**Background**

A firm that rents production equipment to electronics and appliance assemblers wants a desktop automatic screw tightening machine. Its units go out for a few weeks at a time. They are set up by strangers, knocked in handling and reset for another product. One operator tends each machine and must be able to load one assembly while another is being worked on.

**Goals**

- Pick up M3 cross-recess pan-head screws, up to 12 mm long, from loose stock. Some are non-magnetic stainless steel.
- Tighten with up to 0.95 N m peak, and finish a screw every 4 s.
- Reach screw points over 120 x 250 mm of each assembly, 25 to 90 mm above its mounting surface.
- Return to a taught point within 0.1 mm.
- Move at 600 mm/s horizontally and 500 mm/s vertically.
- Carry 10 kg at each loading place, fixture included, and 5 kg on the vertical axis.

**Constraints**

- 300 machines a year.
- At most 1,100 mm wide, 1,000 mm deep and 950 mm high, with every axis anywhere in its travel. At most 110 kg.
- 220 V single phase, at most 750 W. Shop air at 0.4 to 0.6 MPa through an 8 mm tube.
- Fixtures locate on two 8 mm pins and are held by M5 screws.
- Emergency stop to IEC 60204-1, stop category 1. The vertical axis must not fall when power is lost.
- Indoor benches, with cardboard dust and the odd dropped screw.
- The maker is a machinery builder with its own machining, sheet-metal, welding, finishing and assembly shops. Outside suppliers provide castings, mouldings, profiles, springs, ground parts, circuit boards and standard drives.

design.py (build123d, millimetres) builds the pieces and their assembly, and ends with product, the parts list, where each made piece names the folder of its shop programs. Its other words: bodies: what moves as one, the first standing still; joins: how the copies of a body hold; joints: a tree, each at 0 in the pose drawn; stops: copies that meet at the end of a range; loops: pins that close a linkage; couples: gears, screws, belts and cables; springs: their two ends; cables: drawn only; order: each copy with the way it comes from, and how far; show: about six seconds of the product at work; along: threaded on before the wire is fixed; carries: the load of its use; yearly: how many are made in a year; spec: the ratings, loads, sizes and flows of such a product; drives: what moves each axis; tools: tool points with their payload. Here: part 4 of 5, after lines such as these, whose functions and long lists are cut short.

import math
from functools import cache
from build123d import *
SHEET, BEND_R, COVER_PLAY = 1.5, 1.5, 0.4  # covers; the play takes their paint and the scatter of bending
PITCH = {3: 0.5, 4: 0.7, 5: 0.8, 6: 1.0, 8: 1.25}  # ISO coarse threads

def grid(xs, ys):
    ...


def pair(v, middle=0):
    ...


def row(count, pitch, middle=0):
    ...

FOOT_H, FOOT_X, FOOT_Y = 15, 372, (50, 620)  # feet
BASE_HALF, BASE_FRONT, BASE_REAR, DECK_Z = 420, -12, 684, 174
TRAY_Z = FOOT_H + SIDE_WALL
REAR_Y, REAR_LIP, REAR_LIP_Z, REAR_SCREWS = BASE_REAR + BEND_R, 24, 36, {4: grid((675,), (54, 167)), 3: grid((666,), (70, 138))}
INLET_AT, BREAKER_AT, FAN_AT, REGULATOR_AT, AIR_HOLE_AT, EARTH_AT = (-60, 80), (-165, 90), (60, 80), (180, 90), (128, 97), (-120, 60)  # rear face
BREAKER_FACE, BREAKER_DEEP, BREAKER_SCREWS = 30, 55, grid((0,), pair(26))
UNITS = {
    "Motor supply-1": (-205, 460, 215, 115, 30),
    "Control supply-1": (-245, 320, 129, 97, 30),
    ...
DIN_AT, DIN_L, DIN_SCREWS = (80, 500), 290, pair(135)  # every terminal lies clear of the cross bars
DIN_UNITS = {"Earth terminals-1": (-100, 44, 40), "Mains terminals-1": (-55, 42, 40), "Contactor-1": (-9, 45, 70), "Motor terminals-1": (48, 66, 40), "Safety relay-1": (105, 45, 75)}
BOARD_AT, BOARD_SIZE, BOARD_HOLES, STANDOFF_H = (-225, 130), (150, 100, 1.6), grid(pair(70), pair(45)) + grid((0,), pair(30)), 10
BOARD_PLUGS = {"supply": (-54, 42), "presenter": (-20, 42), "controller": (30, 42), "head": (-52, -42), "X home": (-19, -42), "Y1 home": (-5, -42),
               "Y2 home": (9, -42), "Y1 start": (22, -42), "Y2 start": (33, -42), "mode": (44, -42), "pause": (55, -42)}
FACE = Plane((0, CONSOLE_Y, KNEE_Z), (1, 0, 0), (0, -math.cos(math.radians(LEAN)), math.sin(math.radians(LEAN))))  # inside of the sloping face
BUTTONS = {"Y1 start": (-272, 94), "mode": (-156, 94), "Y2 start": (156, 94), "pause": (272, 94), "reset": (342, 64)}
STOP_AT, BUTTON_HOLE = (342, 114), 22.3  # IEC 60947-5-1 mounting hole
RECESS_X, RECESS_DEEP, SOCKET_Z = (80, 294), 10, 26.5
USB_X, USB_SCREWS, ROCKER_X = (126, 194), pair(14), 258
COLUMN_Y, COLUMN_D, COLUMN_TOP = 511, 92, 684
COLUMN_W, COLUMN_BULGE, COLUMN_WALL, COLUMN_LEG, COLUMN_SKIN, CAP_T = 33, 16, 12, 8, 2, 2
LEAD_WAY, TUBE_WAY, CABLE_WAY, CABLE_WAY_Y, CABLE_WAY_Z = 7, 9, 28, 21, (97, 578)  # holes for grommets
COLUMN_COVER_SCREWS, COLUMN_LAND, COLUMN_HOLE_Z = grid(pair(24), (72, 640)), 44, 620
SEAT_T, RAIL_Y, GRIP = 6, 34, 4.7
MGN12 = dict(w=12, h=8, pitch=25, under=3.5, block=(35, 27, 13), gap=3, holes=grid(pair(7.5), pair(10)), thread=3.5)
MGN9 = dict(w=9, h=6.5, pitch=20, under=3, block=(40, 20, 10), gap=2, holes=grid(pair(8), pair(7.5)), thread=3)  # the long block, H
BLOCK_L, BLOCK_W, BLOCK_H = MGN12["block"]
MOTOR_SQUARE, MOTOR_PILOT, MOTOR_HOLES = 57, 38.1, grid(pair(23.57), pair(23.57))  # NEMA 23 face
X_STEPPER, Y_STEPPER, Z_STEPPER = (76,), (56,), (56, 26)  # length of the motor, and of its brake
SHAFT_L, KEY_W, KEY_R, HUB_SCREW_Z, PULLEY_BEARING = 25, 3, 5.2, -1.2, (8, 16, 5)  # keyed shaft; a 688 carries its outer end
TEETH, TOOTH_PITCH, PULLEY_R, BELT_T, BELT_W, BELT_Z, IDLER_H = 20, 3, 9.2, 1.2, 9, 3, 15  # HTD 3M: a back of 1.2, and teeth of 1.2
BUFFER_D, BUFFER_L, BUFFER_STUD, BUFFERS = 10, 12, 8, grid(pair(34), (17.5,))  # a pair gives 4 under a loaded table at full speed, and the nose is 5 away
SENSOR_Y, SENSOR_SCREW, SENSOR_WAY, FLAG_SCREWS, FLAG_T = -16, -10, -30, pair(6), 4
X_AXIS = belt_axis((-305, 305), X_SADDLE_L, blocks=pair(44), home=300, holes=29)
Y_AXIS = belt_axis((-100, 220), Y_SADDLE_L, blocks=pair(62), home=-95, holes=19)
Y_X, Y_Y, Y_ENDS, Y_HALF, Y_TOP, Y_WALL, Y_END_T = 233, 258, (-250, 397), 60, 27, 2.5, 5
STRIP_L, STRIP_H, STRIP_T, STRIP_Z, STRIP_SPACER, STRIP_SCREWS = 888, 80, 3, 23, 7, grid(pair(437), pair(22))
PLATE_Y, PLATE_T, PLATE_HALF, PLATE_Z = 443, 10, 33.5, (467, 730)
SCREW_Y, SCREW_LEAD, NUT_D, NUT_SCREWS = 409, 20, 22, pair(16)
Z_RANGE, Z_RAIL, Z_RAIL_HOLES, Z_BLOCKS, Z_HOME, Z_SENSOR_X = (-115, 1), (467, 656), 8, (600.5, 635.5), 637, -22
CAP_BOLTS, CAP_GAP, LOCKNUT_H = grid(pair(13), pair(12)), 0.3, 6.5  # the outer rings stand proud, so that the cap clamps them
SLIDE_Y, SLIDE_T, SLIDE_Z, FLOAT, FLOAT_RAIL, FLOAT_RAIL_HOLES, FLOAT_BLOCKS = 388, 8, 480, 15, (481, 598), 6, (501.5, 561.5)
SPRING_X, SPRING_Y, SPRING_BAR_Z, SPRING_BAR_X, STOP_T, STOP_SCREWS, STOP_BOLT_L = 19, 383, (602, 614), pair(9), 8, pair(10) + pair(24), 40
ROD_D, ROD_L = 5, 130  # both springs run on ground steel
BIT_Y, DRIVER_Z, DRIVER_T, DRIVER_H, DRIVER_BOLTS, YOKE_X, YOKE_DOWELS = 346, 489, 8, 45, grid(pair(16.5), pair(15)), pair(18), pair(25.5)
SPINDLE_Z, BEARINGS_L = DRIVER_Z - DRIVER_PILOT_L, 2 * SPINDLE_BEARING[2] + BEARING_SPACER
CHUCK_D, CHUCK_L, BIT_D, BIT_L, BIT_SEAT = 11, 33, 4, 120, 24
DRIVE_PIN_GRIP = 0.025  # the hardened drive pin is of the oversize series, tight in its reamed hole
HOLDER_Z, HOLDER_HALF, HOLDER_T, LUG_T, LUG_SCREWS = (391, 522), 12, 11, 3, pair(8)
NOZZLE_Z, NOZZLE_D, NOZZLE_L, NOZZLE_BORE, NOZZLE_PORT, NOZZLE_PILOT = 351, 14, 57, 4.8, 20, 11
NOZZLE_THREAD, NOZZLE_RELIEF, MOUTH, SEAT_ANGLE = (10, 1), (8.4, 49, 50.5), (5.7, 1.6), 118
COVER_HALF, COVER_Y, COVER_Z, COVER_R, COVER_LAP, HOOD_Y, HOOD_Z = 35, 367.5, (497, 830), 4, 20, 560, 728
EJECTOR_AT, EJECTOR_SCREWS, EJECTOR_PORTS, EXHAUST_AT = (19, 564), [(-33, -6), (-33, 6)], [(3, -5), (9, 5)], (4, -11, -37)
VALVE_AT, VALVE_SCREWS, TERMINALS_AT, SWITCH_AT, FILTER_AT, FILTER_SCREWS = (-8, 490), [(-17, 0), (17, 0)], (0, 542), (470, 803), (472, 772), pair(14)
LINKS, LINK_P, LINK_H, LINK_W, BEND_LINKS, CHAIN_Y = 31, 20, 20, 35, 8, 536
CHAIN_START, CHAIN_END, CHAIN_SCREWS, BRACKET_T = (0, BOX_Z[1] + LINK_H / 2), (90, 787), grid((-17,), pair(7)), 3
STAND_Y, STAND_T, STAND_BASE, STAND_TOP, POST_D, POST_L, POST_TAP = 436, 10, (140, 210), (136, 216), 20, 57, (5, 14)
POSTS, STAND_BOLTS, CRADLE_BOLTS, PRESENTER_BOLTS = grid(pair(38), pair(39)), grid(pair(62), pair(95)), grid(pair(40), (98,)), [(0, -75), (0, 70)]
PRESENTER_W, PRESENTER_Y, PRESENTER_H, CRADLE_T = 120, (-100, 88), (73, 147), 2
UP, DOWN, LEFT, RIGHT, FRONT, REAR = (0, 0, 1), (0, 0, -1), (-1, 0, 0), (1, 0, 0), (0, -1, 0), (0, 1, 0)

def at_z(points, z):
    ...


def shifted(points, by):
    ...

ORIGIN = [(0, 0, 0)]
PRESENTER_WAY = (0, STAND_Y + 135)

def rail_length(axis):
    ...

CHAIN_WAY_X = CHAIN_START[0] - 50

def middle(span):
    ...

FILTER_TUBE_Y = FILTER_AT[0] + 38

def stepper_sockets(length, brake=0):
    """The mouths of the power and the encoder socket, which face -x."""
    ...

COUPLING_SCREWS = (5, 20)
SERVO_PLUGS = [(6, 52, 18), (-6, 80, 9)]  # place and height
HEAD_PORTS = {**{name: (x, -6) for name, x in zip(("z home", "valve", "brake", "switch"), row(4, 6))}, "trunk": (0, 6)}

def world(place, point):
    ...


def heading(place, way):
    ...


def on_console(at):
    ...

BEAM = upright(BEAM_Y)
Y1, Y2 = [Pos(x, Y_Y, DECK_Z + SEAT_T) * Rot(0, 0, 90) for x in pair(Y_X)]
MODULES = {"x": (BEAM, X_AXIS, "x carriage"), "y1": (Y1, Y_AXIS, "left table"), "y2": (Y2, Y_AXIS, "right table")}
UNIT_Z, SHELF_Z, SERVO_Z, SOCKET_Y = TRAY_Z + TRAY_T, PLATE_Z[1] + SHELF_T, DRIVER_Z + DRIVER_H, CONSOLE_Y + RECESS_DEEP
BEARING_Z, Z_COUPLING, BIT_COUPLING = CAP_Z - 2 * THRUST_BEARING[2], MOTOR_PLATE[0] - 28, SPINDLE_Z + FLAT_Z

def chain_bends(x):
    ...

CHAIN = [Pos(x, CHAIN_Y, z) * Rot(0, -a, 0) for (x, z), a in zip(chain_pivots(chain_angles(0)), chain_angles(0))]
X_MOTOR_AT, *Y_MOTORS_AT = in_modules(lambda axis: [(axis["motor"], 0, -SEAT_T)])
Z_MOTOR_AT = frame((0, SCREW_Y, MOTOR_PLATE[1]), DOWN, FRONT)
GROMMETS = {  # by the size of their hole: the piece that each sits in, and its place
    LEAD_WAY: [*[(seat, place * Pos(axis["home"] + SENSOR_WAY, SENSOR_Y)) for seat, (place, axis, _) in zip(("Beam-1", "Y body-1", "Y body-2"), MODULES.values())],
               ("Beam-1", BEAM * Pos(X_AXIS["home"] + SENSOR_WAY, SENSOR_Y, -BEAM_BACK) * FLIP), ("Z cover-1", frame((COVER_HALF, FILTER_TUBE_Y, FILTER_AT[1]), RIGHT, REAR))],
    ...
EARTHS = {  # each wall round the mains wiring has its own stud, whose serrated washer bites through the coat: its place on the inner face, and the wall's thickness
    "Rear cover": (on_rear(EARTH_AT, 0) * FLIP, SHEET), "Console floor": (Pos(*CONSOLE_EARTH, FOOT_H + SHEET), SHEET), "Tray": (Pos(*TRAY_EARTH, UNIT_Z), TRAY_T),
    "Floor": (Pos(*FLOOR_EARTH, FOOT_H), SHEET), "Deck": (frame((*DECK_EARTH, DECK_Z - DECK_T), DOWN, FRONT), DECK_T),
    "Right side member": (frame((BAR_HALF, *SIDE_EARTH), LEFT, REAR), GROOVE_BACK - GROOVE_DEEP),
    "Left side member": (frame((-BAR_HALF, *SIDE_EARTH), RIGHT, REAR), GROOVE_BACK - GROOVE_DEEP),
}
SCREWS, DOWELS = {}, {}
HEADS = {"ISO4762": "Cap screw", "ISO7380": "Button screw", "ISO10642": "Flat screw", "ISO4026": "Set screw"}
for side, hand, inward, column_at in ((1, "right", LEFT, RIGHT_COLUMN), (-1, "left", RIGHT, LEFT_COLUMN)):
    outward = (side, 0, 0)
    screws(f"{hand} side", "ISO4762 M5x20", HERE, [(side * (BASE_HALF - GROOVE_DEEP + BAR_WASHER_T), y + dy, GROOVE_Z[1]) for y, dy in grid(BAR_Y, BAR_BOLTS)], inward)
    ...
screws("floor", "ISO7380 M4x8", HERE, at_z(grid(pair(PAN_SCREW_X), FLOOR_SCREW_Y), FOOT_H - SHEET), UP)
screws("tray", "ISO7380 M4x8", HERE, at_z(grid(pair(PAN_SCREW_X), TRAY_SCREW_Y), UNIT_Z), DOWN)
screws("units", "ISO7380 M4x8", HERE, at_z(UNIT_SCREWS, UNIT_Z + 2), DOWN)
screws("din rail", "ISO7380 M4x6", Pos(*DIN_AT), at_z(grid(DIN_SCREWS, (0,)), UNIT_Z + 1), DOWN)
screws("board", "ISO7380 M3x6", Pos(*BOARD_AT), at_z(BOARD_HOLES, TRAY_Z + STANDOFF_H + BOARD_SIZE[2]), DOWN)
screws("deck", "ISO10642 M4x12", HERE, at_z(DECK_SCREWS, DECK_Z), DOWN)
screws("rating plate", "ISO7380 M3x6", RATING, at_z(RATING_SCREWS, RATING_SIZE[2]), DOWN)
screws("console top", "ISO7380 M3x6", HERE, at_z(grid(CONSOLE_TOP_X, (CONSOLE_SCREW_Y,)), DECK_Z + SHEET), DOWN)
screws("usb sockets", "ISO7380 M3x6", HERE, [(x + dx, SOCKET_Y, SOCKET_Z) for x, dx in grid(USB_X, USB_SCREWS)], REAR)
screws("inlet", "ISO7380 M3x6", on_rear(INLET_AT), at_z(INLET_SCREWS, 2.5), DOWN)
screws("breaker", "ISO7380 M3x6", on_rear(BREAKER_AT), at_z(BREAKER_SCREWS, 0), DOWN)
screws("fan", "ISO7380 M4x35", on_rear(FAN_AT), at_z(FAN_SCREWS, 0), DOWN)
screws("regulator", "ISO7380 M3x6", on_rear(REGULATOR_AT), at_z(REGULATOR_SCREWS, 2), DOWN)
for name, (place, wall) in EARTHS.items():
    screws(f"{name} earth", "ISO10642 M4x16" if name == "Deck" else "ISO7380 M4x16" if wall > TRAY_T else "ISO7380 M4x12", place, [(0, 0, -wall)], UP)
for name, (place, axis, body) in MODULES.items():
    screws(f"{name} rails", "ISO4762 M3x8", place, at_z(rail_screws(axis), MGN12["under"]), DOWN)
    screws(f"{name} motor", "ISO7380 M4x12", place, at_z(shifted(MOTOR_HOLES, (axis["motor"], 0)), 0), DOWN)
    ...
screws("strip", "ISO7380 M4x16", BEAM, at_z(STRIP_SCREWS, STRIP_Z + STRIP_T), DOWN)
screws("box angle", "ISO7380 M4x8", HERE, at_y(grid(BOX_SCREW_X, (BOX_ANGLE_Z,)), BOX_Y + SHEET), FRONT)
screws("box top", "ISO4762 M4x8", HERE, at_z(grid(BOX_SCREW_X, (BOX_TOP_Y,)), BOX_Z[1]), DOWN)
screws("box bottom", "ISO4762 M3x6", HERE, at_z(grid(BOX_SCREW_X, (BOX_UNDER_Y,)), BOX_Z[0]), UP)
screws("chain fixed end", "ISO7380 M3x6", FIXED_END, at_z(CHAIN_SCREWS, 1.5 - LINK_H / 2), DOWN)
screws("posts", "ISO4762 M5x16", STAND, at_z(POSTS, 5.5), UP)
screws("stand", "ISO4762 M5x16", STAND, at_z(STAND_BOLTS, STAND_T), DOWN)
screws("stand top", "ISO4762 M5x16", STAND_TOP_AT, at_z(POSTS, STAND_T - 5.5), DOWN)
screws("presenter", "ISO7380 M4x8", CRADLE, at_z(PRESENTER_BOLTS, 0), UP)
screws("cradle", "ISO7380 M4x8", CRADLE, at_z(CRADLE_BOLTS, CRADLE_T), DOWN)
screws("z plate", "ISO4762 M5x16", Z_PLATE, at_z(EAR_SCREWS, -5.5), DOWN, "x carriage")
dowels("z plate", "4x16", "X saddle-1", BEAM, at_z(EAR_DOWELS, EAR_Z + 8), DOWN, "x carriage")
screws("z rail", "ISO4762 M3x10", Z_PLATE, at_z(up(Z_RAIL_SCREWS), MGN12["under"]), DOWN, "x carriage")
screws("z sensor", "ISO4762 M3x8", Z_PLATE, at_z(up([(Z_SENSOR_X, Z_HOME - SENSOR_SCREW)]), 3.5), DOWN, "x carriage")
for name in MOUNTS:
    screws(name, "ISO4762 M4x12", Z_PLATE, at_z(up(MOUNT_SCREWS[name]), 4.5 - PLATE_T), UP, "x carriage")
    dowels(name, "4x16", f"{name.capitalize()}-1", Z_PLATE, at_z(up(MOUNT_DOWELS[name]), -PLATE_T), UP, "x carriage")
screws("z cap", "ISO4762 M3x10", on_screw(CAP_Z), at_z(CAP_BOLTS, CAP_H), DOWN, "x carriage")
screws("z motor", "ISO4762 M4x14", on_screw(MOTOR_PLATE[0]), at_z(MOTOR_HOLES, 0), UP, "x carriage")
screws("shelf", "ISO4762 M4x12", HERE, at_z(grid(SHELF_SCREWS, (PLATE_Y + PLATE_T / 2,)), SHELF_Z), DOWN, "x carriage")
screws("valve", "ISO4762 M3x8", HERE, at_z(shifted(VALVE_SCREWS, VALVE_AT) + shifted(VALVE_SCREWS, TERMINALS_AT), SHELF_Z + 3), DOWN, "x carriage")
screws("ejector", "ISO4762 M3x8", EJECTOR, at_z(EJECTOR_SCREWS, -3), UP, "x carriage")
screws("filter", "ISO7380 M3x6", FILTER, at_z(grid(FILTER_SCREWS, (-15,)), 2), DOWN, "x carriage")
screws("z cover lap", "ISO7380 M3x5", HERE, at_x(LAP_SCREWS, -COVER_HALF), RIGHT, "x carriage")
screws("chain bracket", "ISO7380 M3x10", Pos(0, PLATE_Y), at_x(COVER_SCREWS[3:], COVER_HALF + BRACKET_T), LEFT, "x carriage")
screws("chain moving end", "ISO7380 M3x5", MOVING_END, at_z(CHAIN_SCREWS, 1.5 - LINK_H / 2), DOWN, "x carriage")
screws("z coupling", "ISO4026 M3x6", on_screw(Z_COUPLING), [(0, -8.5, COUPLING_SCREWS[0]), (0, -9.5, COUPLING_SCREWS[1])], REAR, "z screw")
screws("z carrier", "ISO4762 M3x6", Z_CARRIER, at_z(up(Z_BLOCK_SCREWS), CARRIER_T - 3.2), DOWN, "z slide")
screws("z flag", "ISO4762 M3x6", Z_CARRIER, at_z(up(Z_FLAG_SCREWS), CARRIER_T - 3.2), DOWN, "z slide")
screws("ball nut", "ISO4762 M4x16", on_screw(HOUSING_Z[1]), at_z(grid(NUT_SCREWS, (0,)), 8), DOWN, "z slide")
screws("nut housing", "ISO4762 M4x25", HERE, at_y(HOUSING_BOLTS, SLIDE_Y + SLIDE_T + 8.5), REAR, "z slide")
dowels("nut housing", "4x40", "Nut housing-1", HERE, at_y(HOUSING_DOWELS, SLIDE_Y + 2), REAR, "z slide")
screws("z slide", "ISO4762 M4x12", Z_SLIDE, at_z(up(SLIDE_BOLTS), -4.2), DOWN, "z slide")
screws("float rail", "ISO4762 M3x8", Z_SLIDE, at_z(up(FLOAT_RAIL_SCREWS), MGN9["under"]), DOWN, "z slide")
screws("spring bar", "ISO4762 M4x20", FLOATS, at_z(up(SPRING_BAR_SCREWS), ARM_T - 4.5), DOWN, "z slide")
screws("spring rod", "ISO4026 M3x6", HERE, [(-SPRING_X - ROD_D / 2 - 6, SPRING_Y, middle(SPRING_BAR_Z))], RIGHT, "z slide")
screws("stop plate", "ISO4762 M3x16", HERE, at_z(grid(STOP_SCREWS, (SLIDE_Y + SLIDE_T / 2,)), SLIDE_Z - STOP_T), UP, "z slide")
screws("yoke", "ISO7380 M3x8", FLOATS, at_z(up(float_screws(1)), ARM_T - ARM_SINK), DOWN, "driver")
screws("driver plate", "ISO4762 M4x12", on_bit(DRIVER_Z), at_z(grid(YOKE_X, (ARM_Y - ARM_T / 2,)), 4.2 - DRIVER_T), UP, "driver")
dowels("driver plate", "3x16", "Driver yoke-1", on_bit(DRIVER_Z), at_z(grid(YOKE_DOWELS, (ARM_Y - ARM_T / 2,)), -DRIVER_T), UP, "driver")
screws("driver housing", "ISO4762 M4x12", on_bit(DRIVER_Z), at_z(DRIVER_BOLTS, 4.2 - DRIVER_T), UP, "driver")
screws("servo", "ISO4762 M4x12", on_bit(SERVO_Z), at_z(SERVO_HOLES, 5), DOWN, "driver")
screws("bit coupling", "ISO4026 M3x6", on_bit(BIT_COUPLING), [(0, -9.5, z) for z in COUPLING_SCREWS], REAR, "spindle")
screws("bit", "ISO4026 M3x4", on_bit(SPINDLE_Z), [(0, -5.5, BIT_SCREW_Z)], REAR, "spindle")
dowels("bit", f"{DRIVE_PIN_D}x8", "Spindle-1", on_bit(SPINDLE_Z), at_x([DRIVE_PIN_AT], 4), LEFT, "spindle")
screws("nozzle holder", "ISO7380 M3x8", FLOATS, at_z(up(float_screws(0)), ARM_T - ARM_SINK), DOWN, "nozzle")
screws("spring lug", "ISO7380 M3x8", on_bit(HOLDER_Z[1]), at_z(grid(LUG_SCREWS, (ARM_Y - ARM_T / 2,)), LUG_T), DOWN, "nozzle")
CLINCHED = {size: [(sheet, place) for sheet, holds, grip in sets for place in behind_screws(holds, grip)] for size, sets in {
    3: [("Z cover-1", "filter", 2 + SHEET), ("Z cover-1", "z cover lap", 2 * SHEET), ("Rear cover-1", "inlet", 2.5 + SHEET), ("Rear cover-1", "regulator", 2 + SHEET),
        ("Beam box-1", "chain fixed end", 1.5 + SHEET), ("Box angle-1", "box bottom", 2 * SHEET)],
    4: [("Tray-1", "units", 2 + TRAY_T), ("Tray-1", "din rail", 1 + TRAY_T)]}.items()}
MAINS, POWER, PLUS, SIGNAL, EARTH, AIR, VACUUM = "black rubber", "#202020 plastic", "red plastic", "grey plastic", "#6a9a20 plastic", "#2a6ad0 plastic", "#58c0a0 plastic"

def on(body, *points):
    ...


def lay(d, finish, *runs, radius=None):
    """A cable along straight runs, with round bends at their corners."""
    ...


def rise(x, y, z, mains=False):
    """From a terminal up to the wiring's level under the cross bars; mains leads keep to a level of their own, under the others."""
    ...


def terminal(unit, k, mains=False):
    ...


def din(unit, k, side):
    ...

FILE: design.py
def plug(name):
    return rise(*shifted([BOARD_PLUGS[name]], BOARD_AT)[0], TRAY_Z + STANDOFF_H + BOARD_SIZE[2])


def link(d, finish, start, *rest):
    """From one end to another; both are given from their terminal outward."""
    lay(d, finish, start, *rest[:-1], rest[-1][::-1])


def behind(at, depth):
    """The back of a console control, and the way from it under the front cross bar."""
    x, y, z = world(on_console(at), (0, 0, -depth))
    return on("frame", (x, y, z), world(on_console(at), (0, 0, -depth - 25)), (x * 0.9, 50, 90))


def socket(body, motor, size, k, out):
    """From a stepper's power or encoder socket straight outward."""
    x, y, z = stepper_sockets(*size)[k]
    return on(body, world(motor, (x + 1, y, z)), world(motor, (x - out, y, z)))


def up_the_column(lane):
    """One of nine lanes through the right column into the beam box."""
    dy, dz = grid(row(3, 6.5), row(3, 6.5))[lane]
    y, (low, high), x = COLUMN_Y + CABLE_WAY_Y + dy, CABLE_WAY_Z, BASE_HALF + 31 - dz
    return on("frame", (345, y, low + dz), (x, y, low + dz), (x, y, high - dz), (340, y, high - dz))


def to_the_head(lane):
    """Up the column, along the box and through the chain."""
    dy, dz = grid(row(3, 7.5), pair(3.2))[lane]
    y, x = CHAIN_Y + dy, CHAIN_WAY_X - 3 - dz
    run = up_the_column(lane) + on("frame", (x, y, CABLE_WAY_Z[1] - dz), (x, y, CHAIN_START[1] + dz))
    for k, place in enumerate(CHAIN):
        run += on(f"link {k + 1}", world(place, (LINK_P / 2, dy, dz)))
    return run + on("x carriage", (CHAIN_END[0] - 20, y, CHAIN_END[1] - dz))


def into_hood(lane, *points):
    dy, dz = grid(row(3, 7.5), pair(3.2))[lane]
    return to_the_head(lane) + on("x carriage", (points[0][0], CHAIN_Y + dy, CHAIN_END[1] - dz), *points)


def head_port(name, core=0):
    x, y = shifted([HEAD_PORTS[name]], TERMINALS_AT)[0]
    return on("x carriage", (x, y + core, SHELF_Z + 12), (x, y + core, SHELF_Z + 38))


def down_the_head(x, *points):
    """Between the Z motor and the Z plate."""
    return on("x carriage", (x, PLATE_Y + 22, SHELF_Z + 34), (x, PLATE_Y - 2.7, SHELF_Z + 34), (x, PLATE_Y - 2.7, 665), *points)


# Rails and what they feed
#   220 V, 3.4 A: inlet with filter and fuse > breaker in the rear cover > rocker > terminals > control supply and motor supply
#   48 V, 7.3 A, motor supply > contactor > motor terminals: the servo drive and stepper drives 1 to 4 (Y1, Y2, X, Z; 5 A peak each), each with a motor cable and an encoder cable
#   24 V, 4.5 A, control supply: motion controller, screen, I/O board, safety relay, fan; from the board the valve (0.1 A) and the Z brake (0.2 A)
#   15 V, 1 A, converter on the I/O board: presenter, whose ready signal returns in the same cable
#   servo drive, 8.4 A peak: the spindle servo, by a power and an encoder cable through the chain
#   inputs of the I/O board: four home sensors, vacuum switch, screw ready, two starts, mode and pause; a ribbon takes them to the controller
#   head cable, six cores: 24 V, ground, valve, brake, Z home and vacuum; the head terminals share them out to four sockets
#   stop: both closed contacts of the mushroom and the reset button go to the safety relay. At once it opens the loop through all five drives' stop inputs, so that they brake,
#         and cuts the controller's outputs, so that the Z brake closes and the valve shuts; 0.2 s later it drops the contactor, whose mirror contact it checks at each reset
#   earth: inlet > rear cover, and > earth terminals > console, tray, floor, deck and both side members, to which serrated washers bond the cross bars;
#          the supplies are earthed in their mains cables
# Every lead is landed on the tray from above before the deck goes on; those of the Y modules, presenter, console and rear cover are then plugged in at their far ends
inlet = lambda dx, dz: on("frame", (INLET_AT[0] + dx, REAR_Y + SHEET - 55, INLET_AT[1] + dz), (INLET_AT[0] + dx, 590, INLET_AT[1] + dz), (INLET_AT[0] + dx, 560, 110))
breaker = lambda dz: on("frame", (BREAKER_AT[0], REAR_Y - BREAKER_DEEP, BREAKER_AT[1] + dz), (BREAKER_AT[0], 590, BREAKER_AT[1] + dz))
rocker = lambda dx: on("frame", (ROCKER_X + dx, SOCKET_Y + 17, SOCKET_Z), (ROCKER_X + dx, SOCKET_Y + 50, SOCKET_Z), (140 + dx, 10, 80), (140 + dx, 400, 88))
link(7, MAINS, inlet(5, 10)[:2], breaker(18))
link(6, MAINS, breaker(-18), on("frame", (-120, 520, 88), (-60, 420, 80)), rocker(-3.5))
link(6, MAINS, rocker(3.5), din("Mains terminals", 2, -1))
link(6, MAINS, din("Mains terminals", 0, -1), terminal("Control supply", 0, mains=True))
link(6, MAINS, din("Mains terminals", 1, -1), terminal("Motor supply", 15, mains=True))
lug = lambda name, out: on("frame", *[world(EARTHS[name][0], p) for p in ((16, 0, 2.9), (36, 0, 2.9), (36, 0, out))])
link(3, EARTH, inlet(-5, -10)[:2], lug("Rear cover", 95))
link(3, EARTH, inlet(-5, 10), din("Earth terminals", 0, 1))
link(3, EARTH, lug("Console floor", 45), on("frame", (120, 10, 85), (120, 370, 106)), din("Earth terminals", 3, -1))
link(3, EARTH, lug("Tray", 85), din("Earth terminals", 1, -1))
link(3, EARTH, lug("Floor", 105), din("Earth terminals", 1, 1))
link(3, EARTH, lug("Deck", 40), din("Earth terminals", 2, 1))
link(3, EARTH, lug("Right side member", 70), on("frame", (290, 558, 70), (60, 558, 110)), din("Earth terminals", 3, 1))
link(3, EARTH, lug("Left side member", 60), on("frame", (-320, 480, 100)), din("Earth terminals", 0, -1))
link(6, POWER, terminal("Motor supply", 2), din("Contactor", 0, -1))
link(6, POWER, din("Contactor", 0, 1), din("Motor terminals", 0, 1))
stop_loop = din("Safety relay", 3, -1)
for k, unit in enumerate([*[f"Stepper drive-{n}" for n in (4, 3, 2, 1)], "Servo drive"]):
    link(5, POWER, din("Motor terminals", 5 - k, -1), terminal(unit, 0))
    link(4, SIGNAL, terminal("Motion controller", 11 - k), terminal(unit, 2))
    link(3, SIGNAL, stop_loop, terminal(unit, 1))
    stop_loop = terminal(unit, 3)
link(4, POWER, terminal("Control supply", 3), plug("supply"))
link(4, POWER, terminal("Control supply", 4), terminal("Motion controller", 0))
link(4, POWER, terminal("Control supply", 5), behind((-40, 70), 30))
link(4, POWER, terminal("Control supply", 6), din("Safety relay", 0, 1))
for k, finish in enumerate((PLUS, POWER)):
    x, z = FAN_AT[0] - 30 + 3 * k, FAN_AT[1] - 31
    link(2, finish, terminal("Control supply", 7 + k), on("frame", (x, REAR_Y - 25, z), (x, 590, z), (x - 60, 545, 110), (x - 120, 460, 115)))
link(3, SIGNAL, din("Safety relay", 1, 1), din("Contactor", 3, 1))
link(3, SIGNAL, din("Safety relay", 2, 1), din("Contactor", 2, 1))
link(4, SIGNAL, din("Safety relay", 0, -1), terminal("Motion controller", 2))
link(5, SIGNAL, behind(STOP_AT, 47), din("Safety relay", 2, -1))
link(3, SIGNAL, behind(BUTTONS["reset"], 37), din("Safety relay", 1, -1))
for name in ("Y1 start", "Y2 start", "mode", "pause"):
    link(3, SIGNAL, behind(BUTTONS[name], 37), plug(name))
link(5, SIGNAL, plug("controller"), terminal("Motion controller", 1))
link(4, SIGNAL, behind((40, 70), 30), terminal("Motion controller", 3))
for k, x in enumerate(USB_X):
    link(4, SIGNAL, on("frame", (x, SOCKET_Y + SHEET + 26, SOCKET_Z), (x, SOCKET_Y + 60, SOCKET_Z), (x - 60, 10, 80)), terminal("Motion controller", 4 + k))
for k, (name, place) in enumerate((("Y1", Y1), ("Y2", Y2))):
    link(6, POWER, socket("frame", Y_MOTORS_AT[k], Y_STEPPER, 0, 58), terminal(f"Stepper drive-{k + 1}", 4))
    link(4, SIGNAL, socket("frame", Y_MOTORS_AT[k], Y_STEPPER, 1, 60), terminal(f"Stepper drive-{k + 1}", 6))
    x = Y_AXIS["home"]
    link(2.5, SIGNAL, on("frame", *[world(place, (x + dx, SENSOR_Y, z)) for dx, z in ((-18, 4), (SENSOR_WAY, 4), (SENSOR_WAY, -45))]), plug(f"{name} home"))
lay(6, POWER, terminal("Stepper drive-3", 4), up_the_column(6), on("frame", (300, 550, 600)), socket("frame", X_MOTOR_AT, X_STEPPER, 0, 52)[::-1])
lay(4, SIGNAL, terminal("Stepper drive-3", 6), up_the_column(7), on("frame", (315, 572, 600)), socket("frame", X_MOTOR_AT, X_STEPPER, 1, 40)[::-1])
lay(2.5, SIGNAL, plug("X home"), up_the_column(8), on("frame", *[world(BEAM, (X_AXIS["home"] + dx, SENSOR_Y, z)) for dx, z in ((SENSOR_WAY, -60), (SENSOR_WAY, 4), (-18, 4))]))
link(4, POWER, on("frame", (0, STAND_Y + PRESENTER_Y[1], 290), (*PRESENTER_WAY, 290), (*PRESENTER_WAY, 130)), plug("presenter"))
for lane, (pin, (y, z, h)) in enumerate(zip((7, 9), SERVO_PLUGS)):  # they hang together beside the head; their spiral wrap is left off
    hang = shifted([(66, 490, 786), (62, 468, 750), (52, 436, 733), (50, 412, 712), (66, 418, 655), (92, 422, 585), (92, 420, 520), (68, 408, 460)], (6 * lane, 0, -3 * lane))
    rise_to = [(46, 378 - 10 * lane, 452), (33, BIT_Y + y + 2, 484), (28.5, BIT_Y + y, 530), (28.5, BIT_Y + y, SERVO_Z + z - h / 2)]
    lay(6, POWER, terminal("Servo drive", pin), into_hood(lane, (44, 504, 788 - 6 * lane), *hang), on("driver", *rise_to))
lay(6, POWER, terminal("Stepper drive-4", 4), into_hood(2, (-22, 495, 790)), socket("x carriage", Z_MOTOR_AT, Z_STEPPER, 0, 22)[::-1])
lay(4, SIGNAL, terminal("Stepper drive-4", 6), into_hood(3, (-12, 500, 815), (-12, 460, 820)), socket("x carriage", Z_MOTOR_AT, Z_STEPPER, 1, 10)[::-1])
lay(5, SIGNAL, plug("head"), into_hood(5, (*shifted([HEAD_PORTS["trunk"]], TERMINALS_AT)[0], SHELF_Z + 12)))
link(2.5, SIGNAL, head_port("z home"), down_the_head(Z_SENSOR_X, (Z_SENSOR_X, PLATE_Y - 3.5, Z_HOME + 18))[::-1])
for k, (finish, core) in enumerate(zip((PLUS, POWER), pair(1.2))):
    link(2, finish, head_port("valve", core), on("x carriage", *[(VALVE_AT[0] + 4 * k, VALVE_AT[1] + 24, SHELF_Z + z) for z in (22, 42)]))
    link(2, finish, head_port("brake", core), on("x carriage", (3 * k, SCREW_Y + 26, 793), (3 * k, 455, 793), (3 * k - 5, 480, 785)))
link(2.5, SIGNAL, head_port("switch"), on("x carriage", (20, SWITCH_AT[0] + 15.3, SWITCH_AT[1]), (20, 510, SWITCH_AT[1])))

# Air, 0.5 MPa: regulator > valve > ejector > silencer. Vacuum: nozzle > filter > switch > ejector
air_x, air_z = AIR_HOLE_AT
lay(6, AIR, on("frame", (REGULATOR_AT[0] - 28, REAR_Y + SHEET + 22, air_z), (air_x, REAR_Y + SHEET + 22, air_z), (air_x, 630, air_z), (170, 570, 85)),
    into_hood(4, (VALVE_AT[0], VALVE_AT[1] + 4, 800), (VALVE_AT[0], VALVE_AT[1] + 4, SHELF_Z + 32)))
supply, suction = [down_the_head(x, (x, PLATE_Y - 10, 605), (x, PLATE_Y - 10, z), (x, PLATE_Y + PLATE_T + 8, z)) for x, z in shifted(EJECTOR_PORTS, EJECTOR_AT)]
lay(4, AIR, on("x carriage", (VALVE_AT[0], VALVE_AT[1] - 12, SHELF_Z + 32), (VALVE_AT[0], VALVE_AT[1] - 12, SHELF_Z + 48), (12, 476, SHELF_Z + 44)), supply)
switch_port = on("x carriage", (COVER_HALF - 30, *SWITCH_AT), (-14, *SWITCH_AT))
lay(4, VACUUM, switch_port, on("x carriage", (-14, 492, 780), (28, 492, SHELF_Z + 34)), suction)
filter_x = COVER_HALF + 13
lay(4, VACUUM, switch_port, on("x carriage", (-14, FILTER_TUBE_Y, 790), (5, FILTER_TUBE_Y, FILTER_AT[1]), (filter_x, FILTER_TUBE_Y, FILTER_AT[1]), (filter_x, FILTER_AT[0] + 26, FILTER_AT[1])))
# The tube to the nozzle is 600 long, and needs 565 with Z right down
lay(4, VACUUM, on("x carriage", (filter_x, FILTER_AT[0] - 26, FILTER_AT[1]), (filter_x, 422, FILTER_AT[1]), (78, 389, 734), (152, 325, 660), (190, 290, 576), (177, 291, 511)),
    on("nozzle", (122, 315, 449), (65, 336, 400), (42, BIT_Y, NOZZLE_Z + NOZZLE_PORT), (12, BIT_Y, NOZZLE_Z + NOZZLE_PORT)))


# ---------------------------------------------------------------- pieces
def made(name, material, finish, **more):
    return name, {"folder": name.lower().replace(" ", "_"), "material": material, "finish": finish, **more}


def bought(name, what, finish=None, material=None, grams=None, threads=None, **more):
    return name, {"bought": what, **{k: v for k, v in dict(finish=finish, material=material, grams=grams, threads=threads).items() if v}, **more}


def thread(d, points, way, length, pitch=None, male=False):
    return [{"male": male, "d": d, "pitch": pitch or PITCH[d], "from": list(p), "to": [a + length * b for a, b in zip(p, way)]} for p in points]


PLATE, PROFILE, STEEL, STAINLESS = "aluminium 6061-T6", "aluminium 6063-T6", "steel DC01", "stainless steel 304"
ANODISED, BLACK, SILVER, WHITE, DARK = "#2a2a2e anodised aluminium", "#26262a paint", "aluminium", "#f2f2f2 paint", "black plastic"
GUIDE_12, GUIDE_9 = "linear guide MGN12C", "linear guide MGN9H"
X_MOTOR, Y_MOTOR = "closed-loop stepper motor 57, flange M4, keyed shaft, 2 N m, 5 A, 1000-line encoder", "closed-loop stepper motor 57, flange M4, keyed shaft, 1.2 N m, 4 A, 1000-line encoder"
Z_MOTOR, SERVO = "closed-loop stepper motor 57, flange M4, 1.2 N m, 4 A, 1000-line encoder, power-off brake 1.5 N m 24 V", "servo motor 40, 48 V 100 W, 0.32 N m, 17-bit encoder"
SCREEN, BUTTON, STOP = "touch screen 7 inch 24 V 7 W", "push button 22 mm 24 V 3 A", "emergency stop button 22 mm, 2 NC, 24 V 3 A"
FEEDER, CHAIN_NAME, BALL_SCREW, THRUST = "rotary screw presenter M3, 15 V 7 W", "cable chain 15 x 25, R38, ends with strain relief", "ball screw 12 x 20, C7", "angular contact bearing 708A, 8 x 22 x 7"
GROMMET_NAMES = ("Small grommet", "Grommet", "Large grommet")
IDLER = "toothed idler HTD 3M, 20 teeth, on two sealed bearings"
motor_threads = thread(4, at_z(MOTOR_HOLES, 0), DOWN, 7)
coupling_threads = thread(3, [(0, -9.5, z) for z in COUPLING_SCREWS], REAR, 5.5)
panel_thread = thread(22, ORIGIN, DOWN, 14, 1, male=True)
PIECES = dict([
    *[made(name, PROFILE, ANODISED) for name in ("Right side member", "Left side member", "Right column", "Left column", "Column cover")],
    *[made(name, PROFILE, SILVER) for name in ("Beam", "Beam strip", "Y body", "Y cover", "Y saddle")],
    *[made(name, PLATE, ANODISED) for name in ("Deck", "Table", "Y end plate", "Column cap", "Stop plate")],
    *[made(name, PLATE, SILVER) for name in ("Cross bar", "Rating plate", "X saddle", "Belt clamp", "Z plate", "Z motor plate", "Z bearing block", "Z bearing cap", "Z foot",
                                             "Z carrier", "Nut housing", "Z slide", "Spring bar", "Driver yoke", "Driver plate", "Driver housing", "Head shelf",
                                             "Stand base", "Stand post", "Stand top", "Nozzle holder", "Motor block", "Idler block", "Idler slide")],
    made("Nozzle", STAINLESS, "stainless steel", threads=thread(10, [(0, 0, NOZZLE_RELIEF[2])], UP, NOZZLE_L - NOZZLE_RELIEF[2], 1, male=True)),
    *[made(name, STEEL, WHITE) for name in ("Console face", "Right skirt", "Left skirt", "Socket plate", "Console floor", "Z cover", "Z cover side", "Z cover top")],
    *[made(name, STEEL, BLACK) for name in ("Floor", "Rear cover", "Beam box", "Box end", "Box angle", "Chain bracket", "Presenter cradle")],
    made("Tray", STEEL, "zinc steel"), made("Home flag", "mild steel S235", "zinc steel"), made("Spring lug", STAINLESS, "stainless steel"),
    *[made(name, "stainless steel 303", "stainless steel") for name in ("Locating pin", "Z spacer", "Spindle")],
    made("Driver spring", "spring steel", "steel"), made("Nozzle spring", "spring steel", "steel"),
    made("IO board", "FR4", "green"),
    bought("Foot", "machine foot 40 x 15, M8 stud", "black rubber", "rubber", 40, thread(8, [(0, 0, FOOT_H)], UP, 8, male=True)),
    bought("Motor supply", "switching power supply 220 V to 48 V 7.3 A", "zinc steel", "steel", 760),
    bought("Control supply", "switching power supply 220 V to 24 V 4.5 A", "zinc steel", "steel", 340),
    bought("Motion controller", "motion controller, 5 axes, 24 V 8 W", "dark grey paint", "steel", 450),
    bought("Servo drive", "servo drive 48 V 10 A", "grey plastic", "plastic", 600),
    bought("Stepper drive", "closed-loop stepper drive 48 V 6 A", DARK, "aluminium", 280),
    bought("DIN rail", f"DIN rail 35 x 7.5 x {DIN_L}", "zinc steel", "steel"),
    bought("Breaker", "panel circuit breaker with earth-leakage trip, 2 poles, 230 V 6 A", DARK, "plastic", 200, thread(3, at_z(BREAKER_SCREWS, 0), DOWN, 6)),
    bought("Mains terminals", "terminal blocks 230 V 20 A, DIN clip", "grey plastic", "plastic", 60),
    bought("Earth terminals", "earth terminal block, 8 ways, DIN clip", "#6a9a20 plastic", "plastic", 80),
    bought("Contactor", "DC contactor 48 V 20 A with mirror contact, coil 24 V, DIN clip", "grey plastic", "plastic", 320),
    bought("Motor terminals", "terminal blocks 48 V 20 A, DIN clip", "grey plastic", "plastic", 90),
    bought("Safety relay", "safety relay, 2 channels, instant contacts and contacts delayed by 0.2 s, 24 V, DIN clip", "yellow plastic", "plastic", 250),
    *[bought(name, f"rubber cable grommet for a {hole} mm hole", "black rubber", "rubber") for name, hole in zip(GROMMET_NAMES, GROMMETS)],
    bought("Lock washer", "serrated lock washer M4", "zinc steel", "steel"), bought("Earth lug", "ring lug M4 for the earth wire", "brass", "brass"),
    bought("Lock washer M5", "serrated safety washer M5, 5.3 x 9", "zinc steel", "steel"), bought("Standoff", f"STANDOFF M3x{STANDOFF_H}"),
    bought("Column standoff", "hexagon standoff M3 x 30, male and female", "brass", "brass",
           threads=thread(3, ORIGIN, DOWN, 6, male=True) + thread(3, [(0, 0, COLUMN_LAND - COLUMN_SKIN - COLUMN_WALL)], DOWN, 8)),
    bought("Mains inlet", "IEC C14 inlet, 3 poles with earth, filter and fuse, 250 V 6 A", DARK, "plastic", 90),
    bought("Fan", "fan 80 x 25, 24 V 2 W", DARK, "plastic", 80),
    bought("Regulator", "air filter regulator with gauge, 0.05 to 0.8 MPa", "grey paint", "aluminium", 260),
    bought("Screen", SCREEN, "#5a606a plastic", "plastic", 500), bought("Screen glass", SCREEN, "#78b8e0 plastic", "glass"), bought("Screen clamp", SCREEN, "zinc steel", "steel"),
    bought("Button", BUTTON, "chrome", "brass", 30, panel_thread),
    *[bought(f"{name} cap", BUTTON, f"{colour} plastic", "plastic") for name, colour in (("Green", "#0c8a60"), ("White", "#e0e0e0"), ("Red", "#c81428"), ("Amber", "#f08010"))],
    bought("Stop switch", STOP, "#f0c020 plastic", "plastic", 45, panel_thread), bought("Stop knob", STOP, "#dc2828 plastic", "plastic"),
    bought("Panel nut", "panel nut M22 x 1", "chrome", "brass", threads=thread(22, ORIGIN, UP, 5, 1)),
    bought("USB socket", "USB A panel socket with lead", DARK, "plastic", 15, thread(3, at_z(grid(USB_SCREWS, (0,)), 0), DOWN, 7)),
    bought("Mains switch", "rocker switch KCD1, 2 poles, 250 V 6 A", "#701818 plastic", "plastic", 6),
    *[bought(f"Dowel {size}", f"ISO2338 {size}") for holds, (size, *_) in DOWELS.items() if holds != "bit"], bought("Nut M4", "ISO4032 M4"), bought("Lock nut M4", "ISO10511 M4"),
    bought(f"Dowel {DOWELS['bit'][0]}", f"hardened and ground dowel pin {DOWELS['bit'][0]}, {DRIVE_PIN_GRIP} oversize, 60 HRC", "steel", "steel"),
    *[bought(f"Clinch nut M{size}", f"CLINCH M{size}") for size in CLINCHED],
    bought("Screw locknut", "bearing locknut M8 x 1, 14 square, with brass-tipped locking screw", "blackened steel", "steel", threads=thread(8, ORIGIN, UP, LOCKNUT_H, 1)),
    bought("Nozzle locknut", "ISO4035 M10x1"), bought("E-clip", "DIN6799 6"),
    bought("Inner spacer", "bearing spacer 8 x 10.5 x 5, ground", "steel", "steel"), bought("Outer spacer", "bearing spacer 13.5 x 16 x 5, ground", "steel", "steel"),
    bought("Bit bush", "flanged sintered bush 4 x 6 x 10, oil-filled", "bronze", "bronze"), bought("Spring rod", "hardened and ground shaft 5 h6 x 130", "steel", "steel"),
    bought("Shoulder screw", "ground shoulder screw 5 x 80, M4", "steel", "steel", threads=thread(4, [(0, 0, SPRING_BAR_Z[0] - HOLDER_Z[1])], UP, 8, male=True)),
    bought("Stop bolt", "stop bolt M4 x 40 with polyurethane tip", "zinc steel", "steel", threads=thread(4, [(0, 0, -1)], DOWN, STOP_BOLT_L - 1, male=True)),
    bought("Cable tie", "cable tie 4.8 x 300", "#30a878 plastic", "PA6", flexible=True),
    bought("Strip spacer", f"spacer 4.3 x 8 x {STRIP_SPACER}", SILVER, "aluminium"),
    *[bought(name, GUIDE_12, "steel", "steel") for name in ("X rail", "Y rail", "Z rail")], bought("Float rail", GUIDE_9, "steel", "steel"),
    bought("Guide block", GUIDE_12, "steel", "steel", 34, thread(3, at_z(MGN12["holes"], BLOCK_H), DOWN, MGN12["thread"])),
    bought("Float block", GUIDE_9, "steel", "steel", 26, thread(3, at_z(MGN9["holes"], MGN9["block"][2]), DOWN, MGN9["thread"])),
    bought("X motor", X_MOTOR, "black paint", "steel", 1200, motor_threads), bought("X motor rotor", X_MOTOR, "steel", "steel"),
    bought("Y motor", Y_MOTOR, "black paint", "steel", 830, motor_threads), bought("Y motor rotor", Y_MOTOR, "steel", "steel"),
    bought("Z motor", Z_MOTOR, "black paint", "steel", 1150, motor_threads), bought("Z motor rotor", Z_MOTOR, "steel", "steel"),
    bought("Servo", SERVO, "#1c1c1e paint", "steel", 470), bought("Servo rotor", SERVO, "steel", "steel"),
    bought("Pulley", "toothed pulley HTD 3M, 20 teeth, bore 8 with keyway", SILVER, "aluminium", threads=thread(3, [(0, -10, HUB_SCREW_Z)], REAR, 4.6)),
    bought("Idler", IDLER, SILVER, "aluminium"), bought("Idler core", IDLER, "steel", "steel"),
    *[bought(name, "toothed belt HTD 3M x 9, polyurethane with steel cords", "white plastic", "TPU") for name in ("X belt", "Y belt")],
    bought("Buffer", "polyurethane buffer 10 x 12, 90 Shore A, M4 stud", "#d08020 plastic", "plastic", threads=thread(4, ORIGIN, DOWN, BUFFER_STUD, male=True)), bought("Z buffer", "FOOT 10x3"),
    bought("Home sensor", "inductive proximity sensor 8 x 23, 24 V NPN", DARK, "plastic"),
    *[bought(f"Foot bearing {ring}", "BEARING 696") for ring in ("outer", "inner")], *[bought(f"{name} bearing {ring}", "BEARING 688") for name in ("Spindle", "Pulley") for ring in ("outer", "inner")],
    *[bought(f"Thrust bearing {ring}", THRUST, "steel", "steel") for ring in ("outer", "inner")],
    bought("Ball screw", BALL_SCREW, "steel", "steel", threads=thread(8, [(0, 0, 15)], UP, 11, 1, male=True)), bought("Ball nut", BALL_SCREW, "steel", "steel"),
    bought("Z coupling", "disc coupling 19 x 25, bores 6 and 8", SILVER, "aluminium", threads=coupling_threads),
    bought("Bit coupling", "disc coupling 19 x 25, bores 8 and 8", SILVER, "aluminium", threads=coupling_threads),
    bought("Bit", "screwdriver bit PH1, 4 mm half-moon shank, 120 long, hardened", "steel", "steel"),
    bought("Tube fitting", "push-in fitting M5 with captive gasket, for 4 mm tube", "chrome", "brass", threads=thread(5, ORIGIN, DOWN, 3, male=True)),

    bought("Solenoid valve", "3/2 solenoid valve M5, 150 l/min, 24 V 2.5 W", DARK, "aluminium", 90), bought("Head terminals", "distribution block, 4 sockets and a trunk socket of 6 poles, 24 V", "green plastic", "plastic", 20),
    bought("Ejector", "vacuum ejector, nozzle 1.0, -88 kPa, takes 45 l/min", "#2048a0 paint", "aluminium", 60, thread(9.7, [EXHAUST_AT], REAR, 8, 0.907)),
    bought("Silencer", "silencer G 1/8", "#2050c0 plastic", "plastic", 8, thread(9.7, ORIGIN, UP, 7, 0.907, male=True)),
    bought("Vacuum switch", "digital vacuum switch 24 V NPN, with tee", "#e4e4e8 plastic", "plastic", 40),
    bought("Vacuum filter", "in-line vacuum filter for 4 mm tube", "#d8dce0 plastic", "plastic", 15),
    *[bought(name, CHAIN_NAME, DARK, "PA6") for name in ("Chain fixed end", "Chain link", "Chain moving end")],
    bought("Presenter", FEEDER, "stainless steel", "steel", 2400, thread(4, at_z(PRESENTER_BOLTS, 0), UP, 10)), bought("Presenter side", FEEDER, BLACK, "steel", 220),
    bought("Presenter display", FEEDER, "#3070d8 plastic", "plastic"), bought("Presenter sensor", FEEDER, "#2050d0 plastic", "plastic"), bought("Presenter gate", FEEDER, "brass", "brass"),
    *[bought(f"{HEADS[size.split()[0]]} {size.split()[1]}", size, "zinc steel") for size, *_ in SCREWS.values()],
])


# ---------------------------------------------------------------- bodies, joints and order of assembly
def numbers(name, first, last):
    return [f"{name}-{k}" for k in range(first, last + 1)]


def set_names(sets, holds, name):
    """Copies of one size are numbered through all the sets."""
    size, before = sets[holds][0], list(sets)[:list(sets).index(holds)]
    first = 1 + sum(len(sets[other][2]) for other in before if sets[other][0] == size)
    return numbers(name, first, first + len(sets[holds][2]) - 1)


def screw_names(holds):
    standard, size = SCREWS[holds][0].split()
    return set_names(SCREWS, holds, f"{HEADS[standard]} {size}")


def dowel_names(holds):
    return set_names(DOWELS, holds, f"Dowel {DOWELS[holds][0]}")


def one(*names):
    return [name if name[0] == "@" or name.rpartition("-")[2].isdigit() else f"{name}-1" for name in names]


def put(way, travel, *names):
    return {"put": one(*names), "from": [round(v, 4) for v in way], "travel": travel}


def drive(*sets, clear=2):
    return [put(SCREWS[holds][3], int(SCREWS[holds][0].split("x")[1]) + clear, *screw_names(holds)) for holds in sets]


def pin(*sets):
    return [put(DOWELS[holds][3], int(DOWELS[holds][0].split("x")[1]) + 4, *dowel_names(holds)) for holds in sets]


def grommets(seat):
    return [put(heading(place, UP), 10, f"{name}-{k}") for name, places in zip(GROMMET_NAMES, GROMMETS.values()) for k, (into, place) in enumerate(places, 1) if into == one(seat)[0]]


def clinch_nuts(sheet):
    """Each is pressed in from the face that its screw points to."""
    return [put(heading(place, UP), 4, f"Clinch nut M{size}-{k}") for size, places in CLINCHED.items() for k, (into, place) in enumerate(places, 1) if into == one(sheet)[0]]


def earth(name):
    k, way = list(EARTHS).index(name) + 1, heading(EARTHS[name][0], UP)
    return [*drive(f"{name} earth"), *[put(way, 15, f"{piece}-{k}") for piece in ("Lock washer", "Earth lug", "Nut M4")]]


def group(name, first, *steps):
    return {"group": name, "steps": [{"put": one(*first) if isinstance(first, tuple) else one(first)}, *steps]}


def module_parts(name):
    """The copies of one belt module."""
    k = list(MODULES).index(name) + 1
    kind, n = ("X", 1) if name == "x" else ("Y", k - 1)
    return dict(seat="Beam-1" if name == "x" else f"Y body-{n}", rails=numbers(f"{kind} rail", 2 * n - 1, 2 * n), blocks=numbers("Guide block", 4 * k - 3, 4 * k),
                motor=f"{kind} motor-{n}", rotor=f"{kind} motor rotor-{n}", pulley=f"Pulley-{k}", idler=f"Idler-{k}", core=f"Idler core-{k}", belt=f"{kind} belt-{n}",
                saddle=f"{kind} saddle-{n}", clamps=numbers("Belt clamp", 2 * k - 1, 2 * k), buffers=numbers("Buffer", 4 * k - 3, 4 * k), slide=f"Idler slide-{k}",
                idler_block=f"Idler block-{k}", motor_block=f"Motor block-{k}", outer=f"Pulley bearing outer-{k}", inner=f"Pulley bearing inner-{k}",
                sensor=f"Home sensor-{k}", flag=f"Home flag-{k}")


def module_steps(name):
    (place, axis, _), p = MODULES[name], module_parts(name)
    out, back, along, ahead = [heading(place, way) for way in (UP, DOWN, LEFT, RIGHT)]
    return [group(f"{name} motor", (p["motor"], p["rotor"]), put(out, 25, p["pulley"]), *drive(f"{name} pulley")),
            group(f"{name} motor block", p["motor_block"], put(back, 22, p["outer"], p["inner"]), put(along, 10, *p["buffers"][2:])),
            group(f"{name} idler block", p["idler_block"], put(ahead, 10, *p["buffers"][:2]), put(back, 20, p["idler"], p["core"]), put(back, 20, p["slide"]), *drive(f"{name} idler")),
            group(f"{name} saddle", p["saddle"], put(back, 20, p["flag"], *p["clamps"]), *drive(f"{name} flag", f"{name} clamps")),
            group(f"{name} module", p["seat"], *grommets(p["seat"]), put(out, 20, *p["rails"]), *drive(f"{name} rails"), put(along, rail_length(axis), *p["blocks"]),
                  put(back, 60, f"@{name} motor"), *drive(f"{name} motor"), put(out, 25, f"@{name} motor block"), put(out, 25, f"@{name} idler block"), *drive(f"{name} ends"),
                  put(out, 20, p["sensor"]), *drive(f"{name} sensor"), put(out, 40, f"@{name} saddle"), *drive(f"{name} saddle"),
                  {"put": [p["belt"]], "in_place": "threaded"},  # its two ends go into the clamps before these are screwed on
                  *drive(f"{name} tension"))]


def table_steps(name, n):
    return [*module_steps(name), *pin(f"{name} body"), put(UP, 100, f"@{name} module"), *drive(f"{name} body", clear=20),
            put(FRONT, 20, f"Y end plate-{2 * n - 1}"), put(REAR, 20, f"Y end plate-{2 * n}"), *drive(f"{name} front plate", f"{name} rear plate"),
            put(UP, 30, f"Y cover-{n}"), *drive(f"{name} cover front", f"{name} cover rear"),
            group(f"{name} table", f"Table-{n}", put(UP, 15, *numbers("Locating pin", 2 * n - 1, 2 * n))), *pin(f"{name} table"), put(UP, 30, f"@{name} table"), *drive(f"{name} table")]


STOP_NUT = f"Nut M4-{len(EARTHS) + 1}"
OUT, IN = tuple(FACE.z_dir), tuple(-FACE.z_dir)
CAPS = one("Green cap-1", "White cap", "Green cap-2", "Red cap", "Amber cap")
PRESENTER_PARTS = one("Presenter", "Presenter side-1", "Presenter side-2", "Presenter display", "Presenter sensor-1", "Presenter sensor-2", "Presenter gate")
ORDER = [
    group("frame", "Right side member", *grommets("Right side member"), put(LEFT, 40, *numbers("Cross bar", 1, 3)), put(RIGHT, 10, *numbers("Lock washer M5", 1, 6)), *drive("right side"),
          put(LEFT, 100, "Left side member"), put(LEFT, 10, *numbers("Lock washer M5", 7, 12)), *drive("left side"),
          put(DOWN, 12, *numbers("Foot", 1, 4)), put(DOWN, 10, "Floor"), *drive("floor"), *earth("Floor"), *earth("Right side member"), *earth("Left side member"),
          put(RIGHT, 10, "Rating plate"), *drive("rating plate")),
    {"put": ["@frame"]},
    *pin("right column", "left column"), put(RIGHT, 20, "Right column"), *drive("right column"), *grommets("Right column"),
    *module_steps("x"), group("beam", "@x module", *pin("right beam end", "left beam end", "z plate")),
    put(LEFT, 20, "@beam"), *drive("right beam end"), put(LEFT, 20, "Left column"), *drive("left column", "left beam end"),
    group("tray", "Tray", *clinch_nuts("Tray"), *earth("Tray"), put(DOWN, 15, *numbers("Standoff", 1, len(BOARD_HOLES))), put(UP, 10, "IO board"), *drive("board"), put(UP, 10, "DIN rail"), *drive("din rail"),
          *[put(RIGHT, DIN_L, name) for name in DIN_UNITS], put(UP, 30, *UNITS), *drive("units")),
    put(FRONT, 600, "@tray"), *drive("tray", clear=100),
    put(FRONT, 10, *numbers("Strip spacer", 1, 4)), put(FRONT, 20, "Beam strip"), *drive("strip"),
    group("z carrier", "Z carrier", put(REAR, 10, "Home flag-4"), *drive("z flag")),
    group("z bearings", "Z bearing block", *[put(UP, 20, f"Thrust bearing outer-{k}", f"Thrust bearing inner-{k}") for k in (1, 2)], put(UP, 10, "Z bearing cap"), *drive("z cap"),
          put(DOWN, 10, "Z buffer-1", "Z buffer-2")),
    group("nut housing", "Nut housing", *pin("nut housing")),
    group("z screw", ("Ball screw", "Ball nut"), put(DOWN, 190, "@nut housing"), *drive("ball nut"), put(UP, 50, "@z bearings"), put(UP, 30, "Z spacer"), put(UP, 25, "Screw locknut"),
          put(DOWN, 10, "Foot bearing outer", "Foot bearing inner")),
    group("z foot", "Z foot", put(UP, 10, "Z buffer-3", "Z buffer-4")),
    group("z motor", ("Z motor", "Z motor rotor"), put(DOWN, 25, "Z motor plate"), *drive("z motor")),
    group("z axis", "Z plate", put(FRONT, 15, "Z rail", "Home sensor-4"), *drive("z rail", "z sensor"), put(UP, 90, "Guide block-13"), put(UP, 60, "Guide block-14"),
          put(FRONT, 20, "@z carrier"), *drive("z carrier"), put(FRONT, 40, "@z screw"), *pin("z bearing block"), *drive("z bearing block", "nut housing"),
          put(DOWN, 20, "@z foot"), *pin("z foot"), *drive("z foot"), put(UP, 20, "Z coupling"), put(UP, 40, "@z motor"), *pin("z motor plate"), *drive("z motor plate", "z coupling"),
          put(REAR, 10, "Ejector"), *drive("ejector"), put(DOWN, 10, "Silencer"), put(UP, 10, "Head shelf"), *drive("shelf"), put(UP, 20, "Solenoid valve", "Head terminals"), *drive("valve")),
    put(FRONT, 80, "@z axis"), *drive("z plate"),
    group("nozzle", "Nozzle", put(UP, 15, "Bit bush"), put(UP, 25, "Nozzle holder"), put(UP, 10, "Nozzle locknut"), put(RIGHT, 10, "Tube fitting"), put(UP, 10, "Spring lug"), *drive("spring lug")),
    group("spindle", "Spindle", *pin("bit"), put(UP, 30, "Spindle bearing outer-1", "Spindle bearing inner-1"), put(UP, 25, "Inner spacer", "Outer spacer"),
          put(UP, 20, "Spindle bearing outer-2", "Spindle bearing inner-2"), put(LEFT, 15, "E-clip")),
    group("driver", "Driver housing", put(DOWN, 30, "@spindle"), put(DOWN, 45, "Driver plate"), *drive("driver housing"), put(UP, 45, "Bit coupling"), put(UP, 30, "Servo", "Servo rotor"),
          *drive("servo", "bit coupling")),
    group("stop plate", "Stop bolt", put(UP, 20, STOP_NUT), put(UP, 15, "Stop plate")),
    group("slide", "Z slide", put(FRONT, 15, "Float rail"), *drive("float rail"), put(UP, 125, "Float block-1"), put(UP, 65, "Float block-2"),
          put(FRONT, 20, "@nozzle"), *drive("nozzle holder"), put(FRONT, 20, "Driver yoke", "Spring bar"), *drive("yoke", "spring bar"),
          put(RIGHT, 20, "Nozzle spring"), put(DOWN, 95, "Shoulder screw"), put(FRONT, 70, "@driver"), *pin("driver plate"), *drive("driver plate"),
          put(DOWN, 20, "@stop plate"), *drive("stop plate"), put(LEFT, 20, "Driver spring"), put(UP, ROD_L + 5, "Spring rod"), *drive("spring rod"), put(DOWN, BIT_L + 10, "Bit"), *drive("bit")),
    put(FRONT, 80, "@slide"), *drive("z slide"),
    group("z cover", "Z cover", *clinch_nuts("Z cover"), put(UP, 110, "Z cover top"), *grommets("Z cover"), put(RIGHT, 35, "Vacuum switch", "Vacuum filter"), *drive("filter")),
    {"put": ["@z cover"], "path": [[COVER_PLAY, 0, 0], [0, 0, 340]]}, *drive("z cover right"), put(RIGHT, 10, "Chain bracket"), *drive("chain bracket"),
    group("box angle", "Box angle", *clinch_nuts("Box angle")), put(REAR, 30, "@box angle"), *drive("box angle"),
    group("beam box", "Beam box", *clinch_nuts("Beam box"), put(LEFT, 10, "Box end-1"), put(RIGHT, 10, "Box end-2")),
    put(REAR, 140, "@beam box"), *drive("box top", "box bottom"), *grommets("Beam box"),
    put(UP, 10, "Chain fixed end", "Chain moving end"), *drive("chain fixed end", "chain moving end"),
    *[{"put": [name], "in_place": "opened"} for name in numbers("Chain link", 1, LINKS)],  # the chain comes snapped together, and is snapped onto its ends
    put(LEFT, 20, "Z cover side"), *drive("z cover left", "z cover lap"),  # once the head is wired
    put(RIGHT, 10, *numbers("Column standoff", 1, 4)), put(LEFT, 10, *numbers("Column standoff", 5, 8)),
    put(RIGHT, 20, "Column cover-1"), put(LEFT, 20, "Column cover-2"), put(UP, 10, "Column cap-1", "Column cap-2"),
    *drive("right column cover", "left column cover", "right column cap", "left column cap"), {"put": ["Cable tie-1"], "in_place": "tied"},
    group("deck", "Deck", *grommets("Deck"), *earth("Deck")), {"put": ["@deck"], "path": [[0, 0, 20], [0, -720, 0]]}, *drive("deck"),  # once the tray is wired
    *table_steps("y1", 1), *table_steps("y2", 2),
    group("stand", "Stand base", put(UP, 10, *numbers("Stand post", 1, 4)), *drive("posts")), put(UP, 30, "@stand"), *drive("stand"), put(UP, 20, "Stand top"), *drive("stand top", clear=15),
    group("presenter", tuple(PRESENTER_PARTS), put(DOWN, 35, "Presenter cradle"), *drive("presenter")), put(UP, 15, "@presenter"), *drive("cradle"),
    group("console", "Console floor", put(FRONT, 20, "Socket plate"), put(UP, 20, "Right skirt", "Left skirt"), put(UP, 20, "Console face"), *earth("Console floor"),
          put(OUT, 40, "Screen", "Screen glass"), put(LEFT, 10, "Screen clamp-1", "Screen clamp-2"), put(RIGHT, 10, "Screen clamp-3", "Screen clamp-4"),
          *[put(OUT, 45, f"Button-{k + 1}", cap) for k, cap in enumerate(CAPS)], put(OUT, 55, "Stop switch", "Stop knob"), put(IN, 48, *numbers("Panel nut", 1, 6)),
          put(REAR, 120, "USB socket-1", "USB socket-2"), *drive("usb sockets"), put(FRONT, 25, "Mains switch")),
    put(FRONT, 60, "@console"), *drive("console top", "console right", "console left"),
    group("rear cover", "Rear cover", *clinch_nuts("Rear cover"), *grommets("Rear cover"), put(REAR, 60, "Mains inlet", "Regulator"), put(FRONT, 20, "Fan", "Breaker"),
          *drive("inlet", "regulator", "fan", "breaker"), put(FRONT, 12, *numbers("Lock nut M4", 1, 4)), *earth("Rear cover")),
    put(REAR, 70, "@rear cover"), *drive(*[f"rear cover {hand} M{size}" for hand in ("right", "left") for size in REAR_SCREWS]),
]

BODIES = {
    "frame": ["Deck-1"],
    "x carriage": one("Z plate", "Z rail", "Z foot", "Foot bearing outer", "Z bearing block", "Thrust bearing outer-1", "Thrust bearing outer-2", "Z bearing cap", "Z motor plate",
                      "Z motor", *numbers("Z buffer", 1, 4), "Home sensor-4", "Head shelf", "Solenoid valve", "Head terminals", "Ejector", "Silencer", "Z cover", "Z cover side", "Z cover top",
                      "Vacuum switch", "Vacuum filter", "Small grommet-5", *numbers("Clinch nut M3", 1, 4), "Chain bracket", "Chain moving end"),
    "left table": one("Table", "Locating pin-1", "Locating pin-2"),
    "right table": one("Table-2", "Locating pin-3", "Locating pin-4"),
    "z screw": one("Ball screw", "Foot bearing inner", "Thrust bearing inner-1", "Thrust bearing inner-2", "Z spacer", "Screw locknut", "Z coupling", "Z motor rotor"),
    "z slide": one("Z carrier", "Guide block-13", "Guide block-14", "Home flag-4", "Nut housing", "Ball nut", "Z slide", "Float rail", "Stop plate", "Stop bolt", STOP_NUT,
                   "Spring bar", "Spring rod", "Shoulder screw", "Driver spring", "Nozzle spring"),
    "driver": one("Float block-2", "Driver yoke", "Driver plate", "Driver housing", *numbers("Spindle bearing outer", 1, 2), "Outer spacer", "Servo"),
    "spindle": one("Spindle", *numbers("Spindle bearing inner", 1, 2), "Inner spacer", "E-clip", "Bit coupling", "Servo rotor", "Bit"),
    "nozzle": one("Float block-1", "Nozzle holder", "Spring lug", "Nozzle", "Nozzle locknut", "Bit bush", "Tube fitting"),
}
JOINTS, STOPS, COUPLES, DRIVES = [], [], [], []


def joint(name, kind, parent, child, at, axis, **more):
    JOINTS.append({"name": name, "type": kind, "on": parent, "moves": child, "at": list(at), "axis": list(axis), **more})


def stops(name, ends, *pairs):
    STOPS.extend({"joint": name, "at": end, "between": one(*between)} for end, between in zip(ends, pairs))


BELT_LEAD = TEETH * TOOTH_PITCH  # 60 mm a turn: 1 N m gives 105 N
for name, (place, axis, body) in MODULES.items():
    p, torque = module_parts(name), 2.0 if name == "x" else 1.2
    BODIES[body] += [p["saddle"], p["flag"], *p["blocks"], *p["clamps"]]
    BODIES |= {f"{name} rotor": [p["rotor"], p["pulley"], p["inner"]], f"{name} idler": [p["idler"]]}
    joint(name, "slide", "frame", body, world(place, (0, RAIL_Y, MGN12["h"])), heading(place, RIGHT), range=list(axis["range"]))
    for wheel, x in (("rotor", axis["motor"]), ("idler", axis["idler"])):
        joint(f"{name} {wheel}", "hinge", "frame", f"{name} {wheel}", world(place, (x, 0, 0)), heading(place, UP))
    stops(name, axis["range"], *[(p["saddle"], buffer) for buffer in p["buffers"][::2]])
    COUPLES += [{"follows": f"{name} rotor", "drive": name, "ratio": -360 / BELT_LEAD, "between": [p["pulley"], p["clamps"][0]], "belt": p["belt"]},
                {"follows": f"{name} idler", "drive": f"{name} rotor", "between": [p["idler"], p["pulley"]], "belt": p["belt"]}]
    thrust = torque * 2000 * math.pi / BELT_LEAD
    DRIVES.append({"joint": name, "by": [p["motor"], p["rotor"]], "rated": round(0.6 * thrust), "peak": round(0.95 * thrust), "speed": 600})  # 0.6 of the holding torque is left at 600 rpm
joint("z", "slide", "x carriage", "z slide", (0, PLATE_Y - MGN12["h"], middle(Z_BLOCKS)), UP, range=list(Z_RANGE), after={"x": -Y_X})  # its full stroke is over the tables: the bit comes down to 14 above them
joint("z screw", "hinge", "x carriage", "z screw", (0, SCREW_Y, BEARING_Z), UP)
joint("driver float", "slide", "z slide", "driver", (0, SPRING_Y, FLOAT_BLOCKS[1]), UP, range=[0, FLOAT], after={"z": -10})  # at home the cover ends it after 8
joint("nozzle float", "slide", "z slide", "nozzle", (0, SPRING_Y, FLOAT_BLOCKS[0]), UP, range=[0, FLOAT])
joint("spindle", "hinge", "driver", "spindle", (0, BIT_Y, SPINDLE_Z), UP)
stops("z", Z_RANGE, ("Nut housing", "Z buffer-3"), ("Z carrier", "Z buffer-1"))
stops("driver float", (0, FLOAT), ("Driver plate", "Stop bolt"), ("Driver yoke", "Spring bar"))
stops("nozzle float", (0, FLOAT), ("Spring lug", "Shoulder screw"), ("Spring lug", "Driver yoke"))
COUPLES.append({"follows": "z screw", "drive": "z", "ratio": -360 / SCREW_LEAD, "between": ["Ball screw-1", "Ball nut-1"], "unit": True})
DRIVES += [{"joint": "z", "by": ["Z motor-1", "Z motor rotor-1"], "rated": 200, "peak": 330, "speed": 500, "brake": True},
           {"joint": "spindle", "by": ["Servo-1", "Servo rotor-1"], "rated": 0.32, "peak": 0.95, "speed": 18000}]
AT_REST = chain_bends(0)
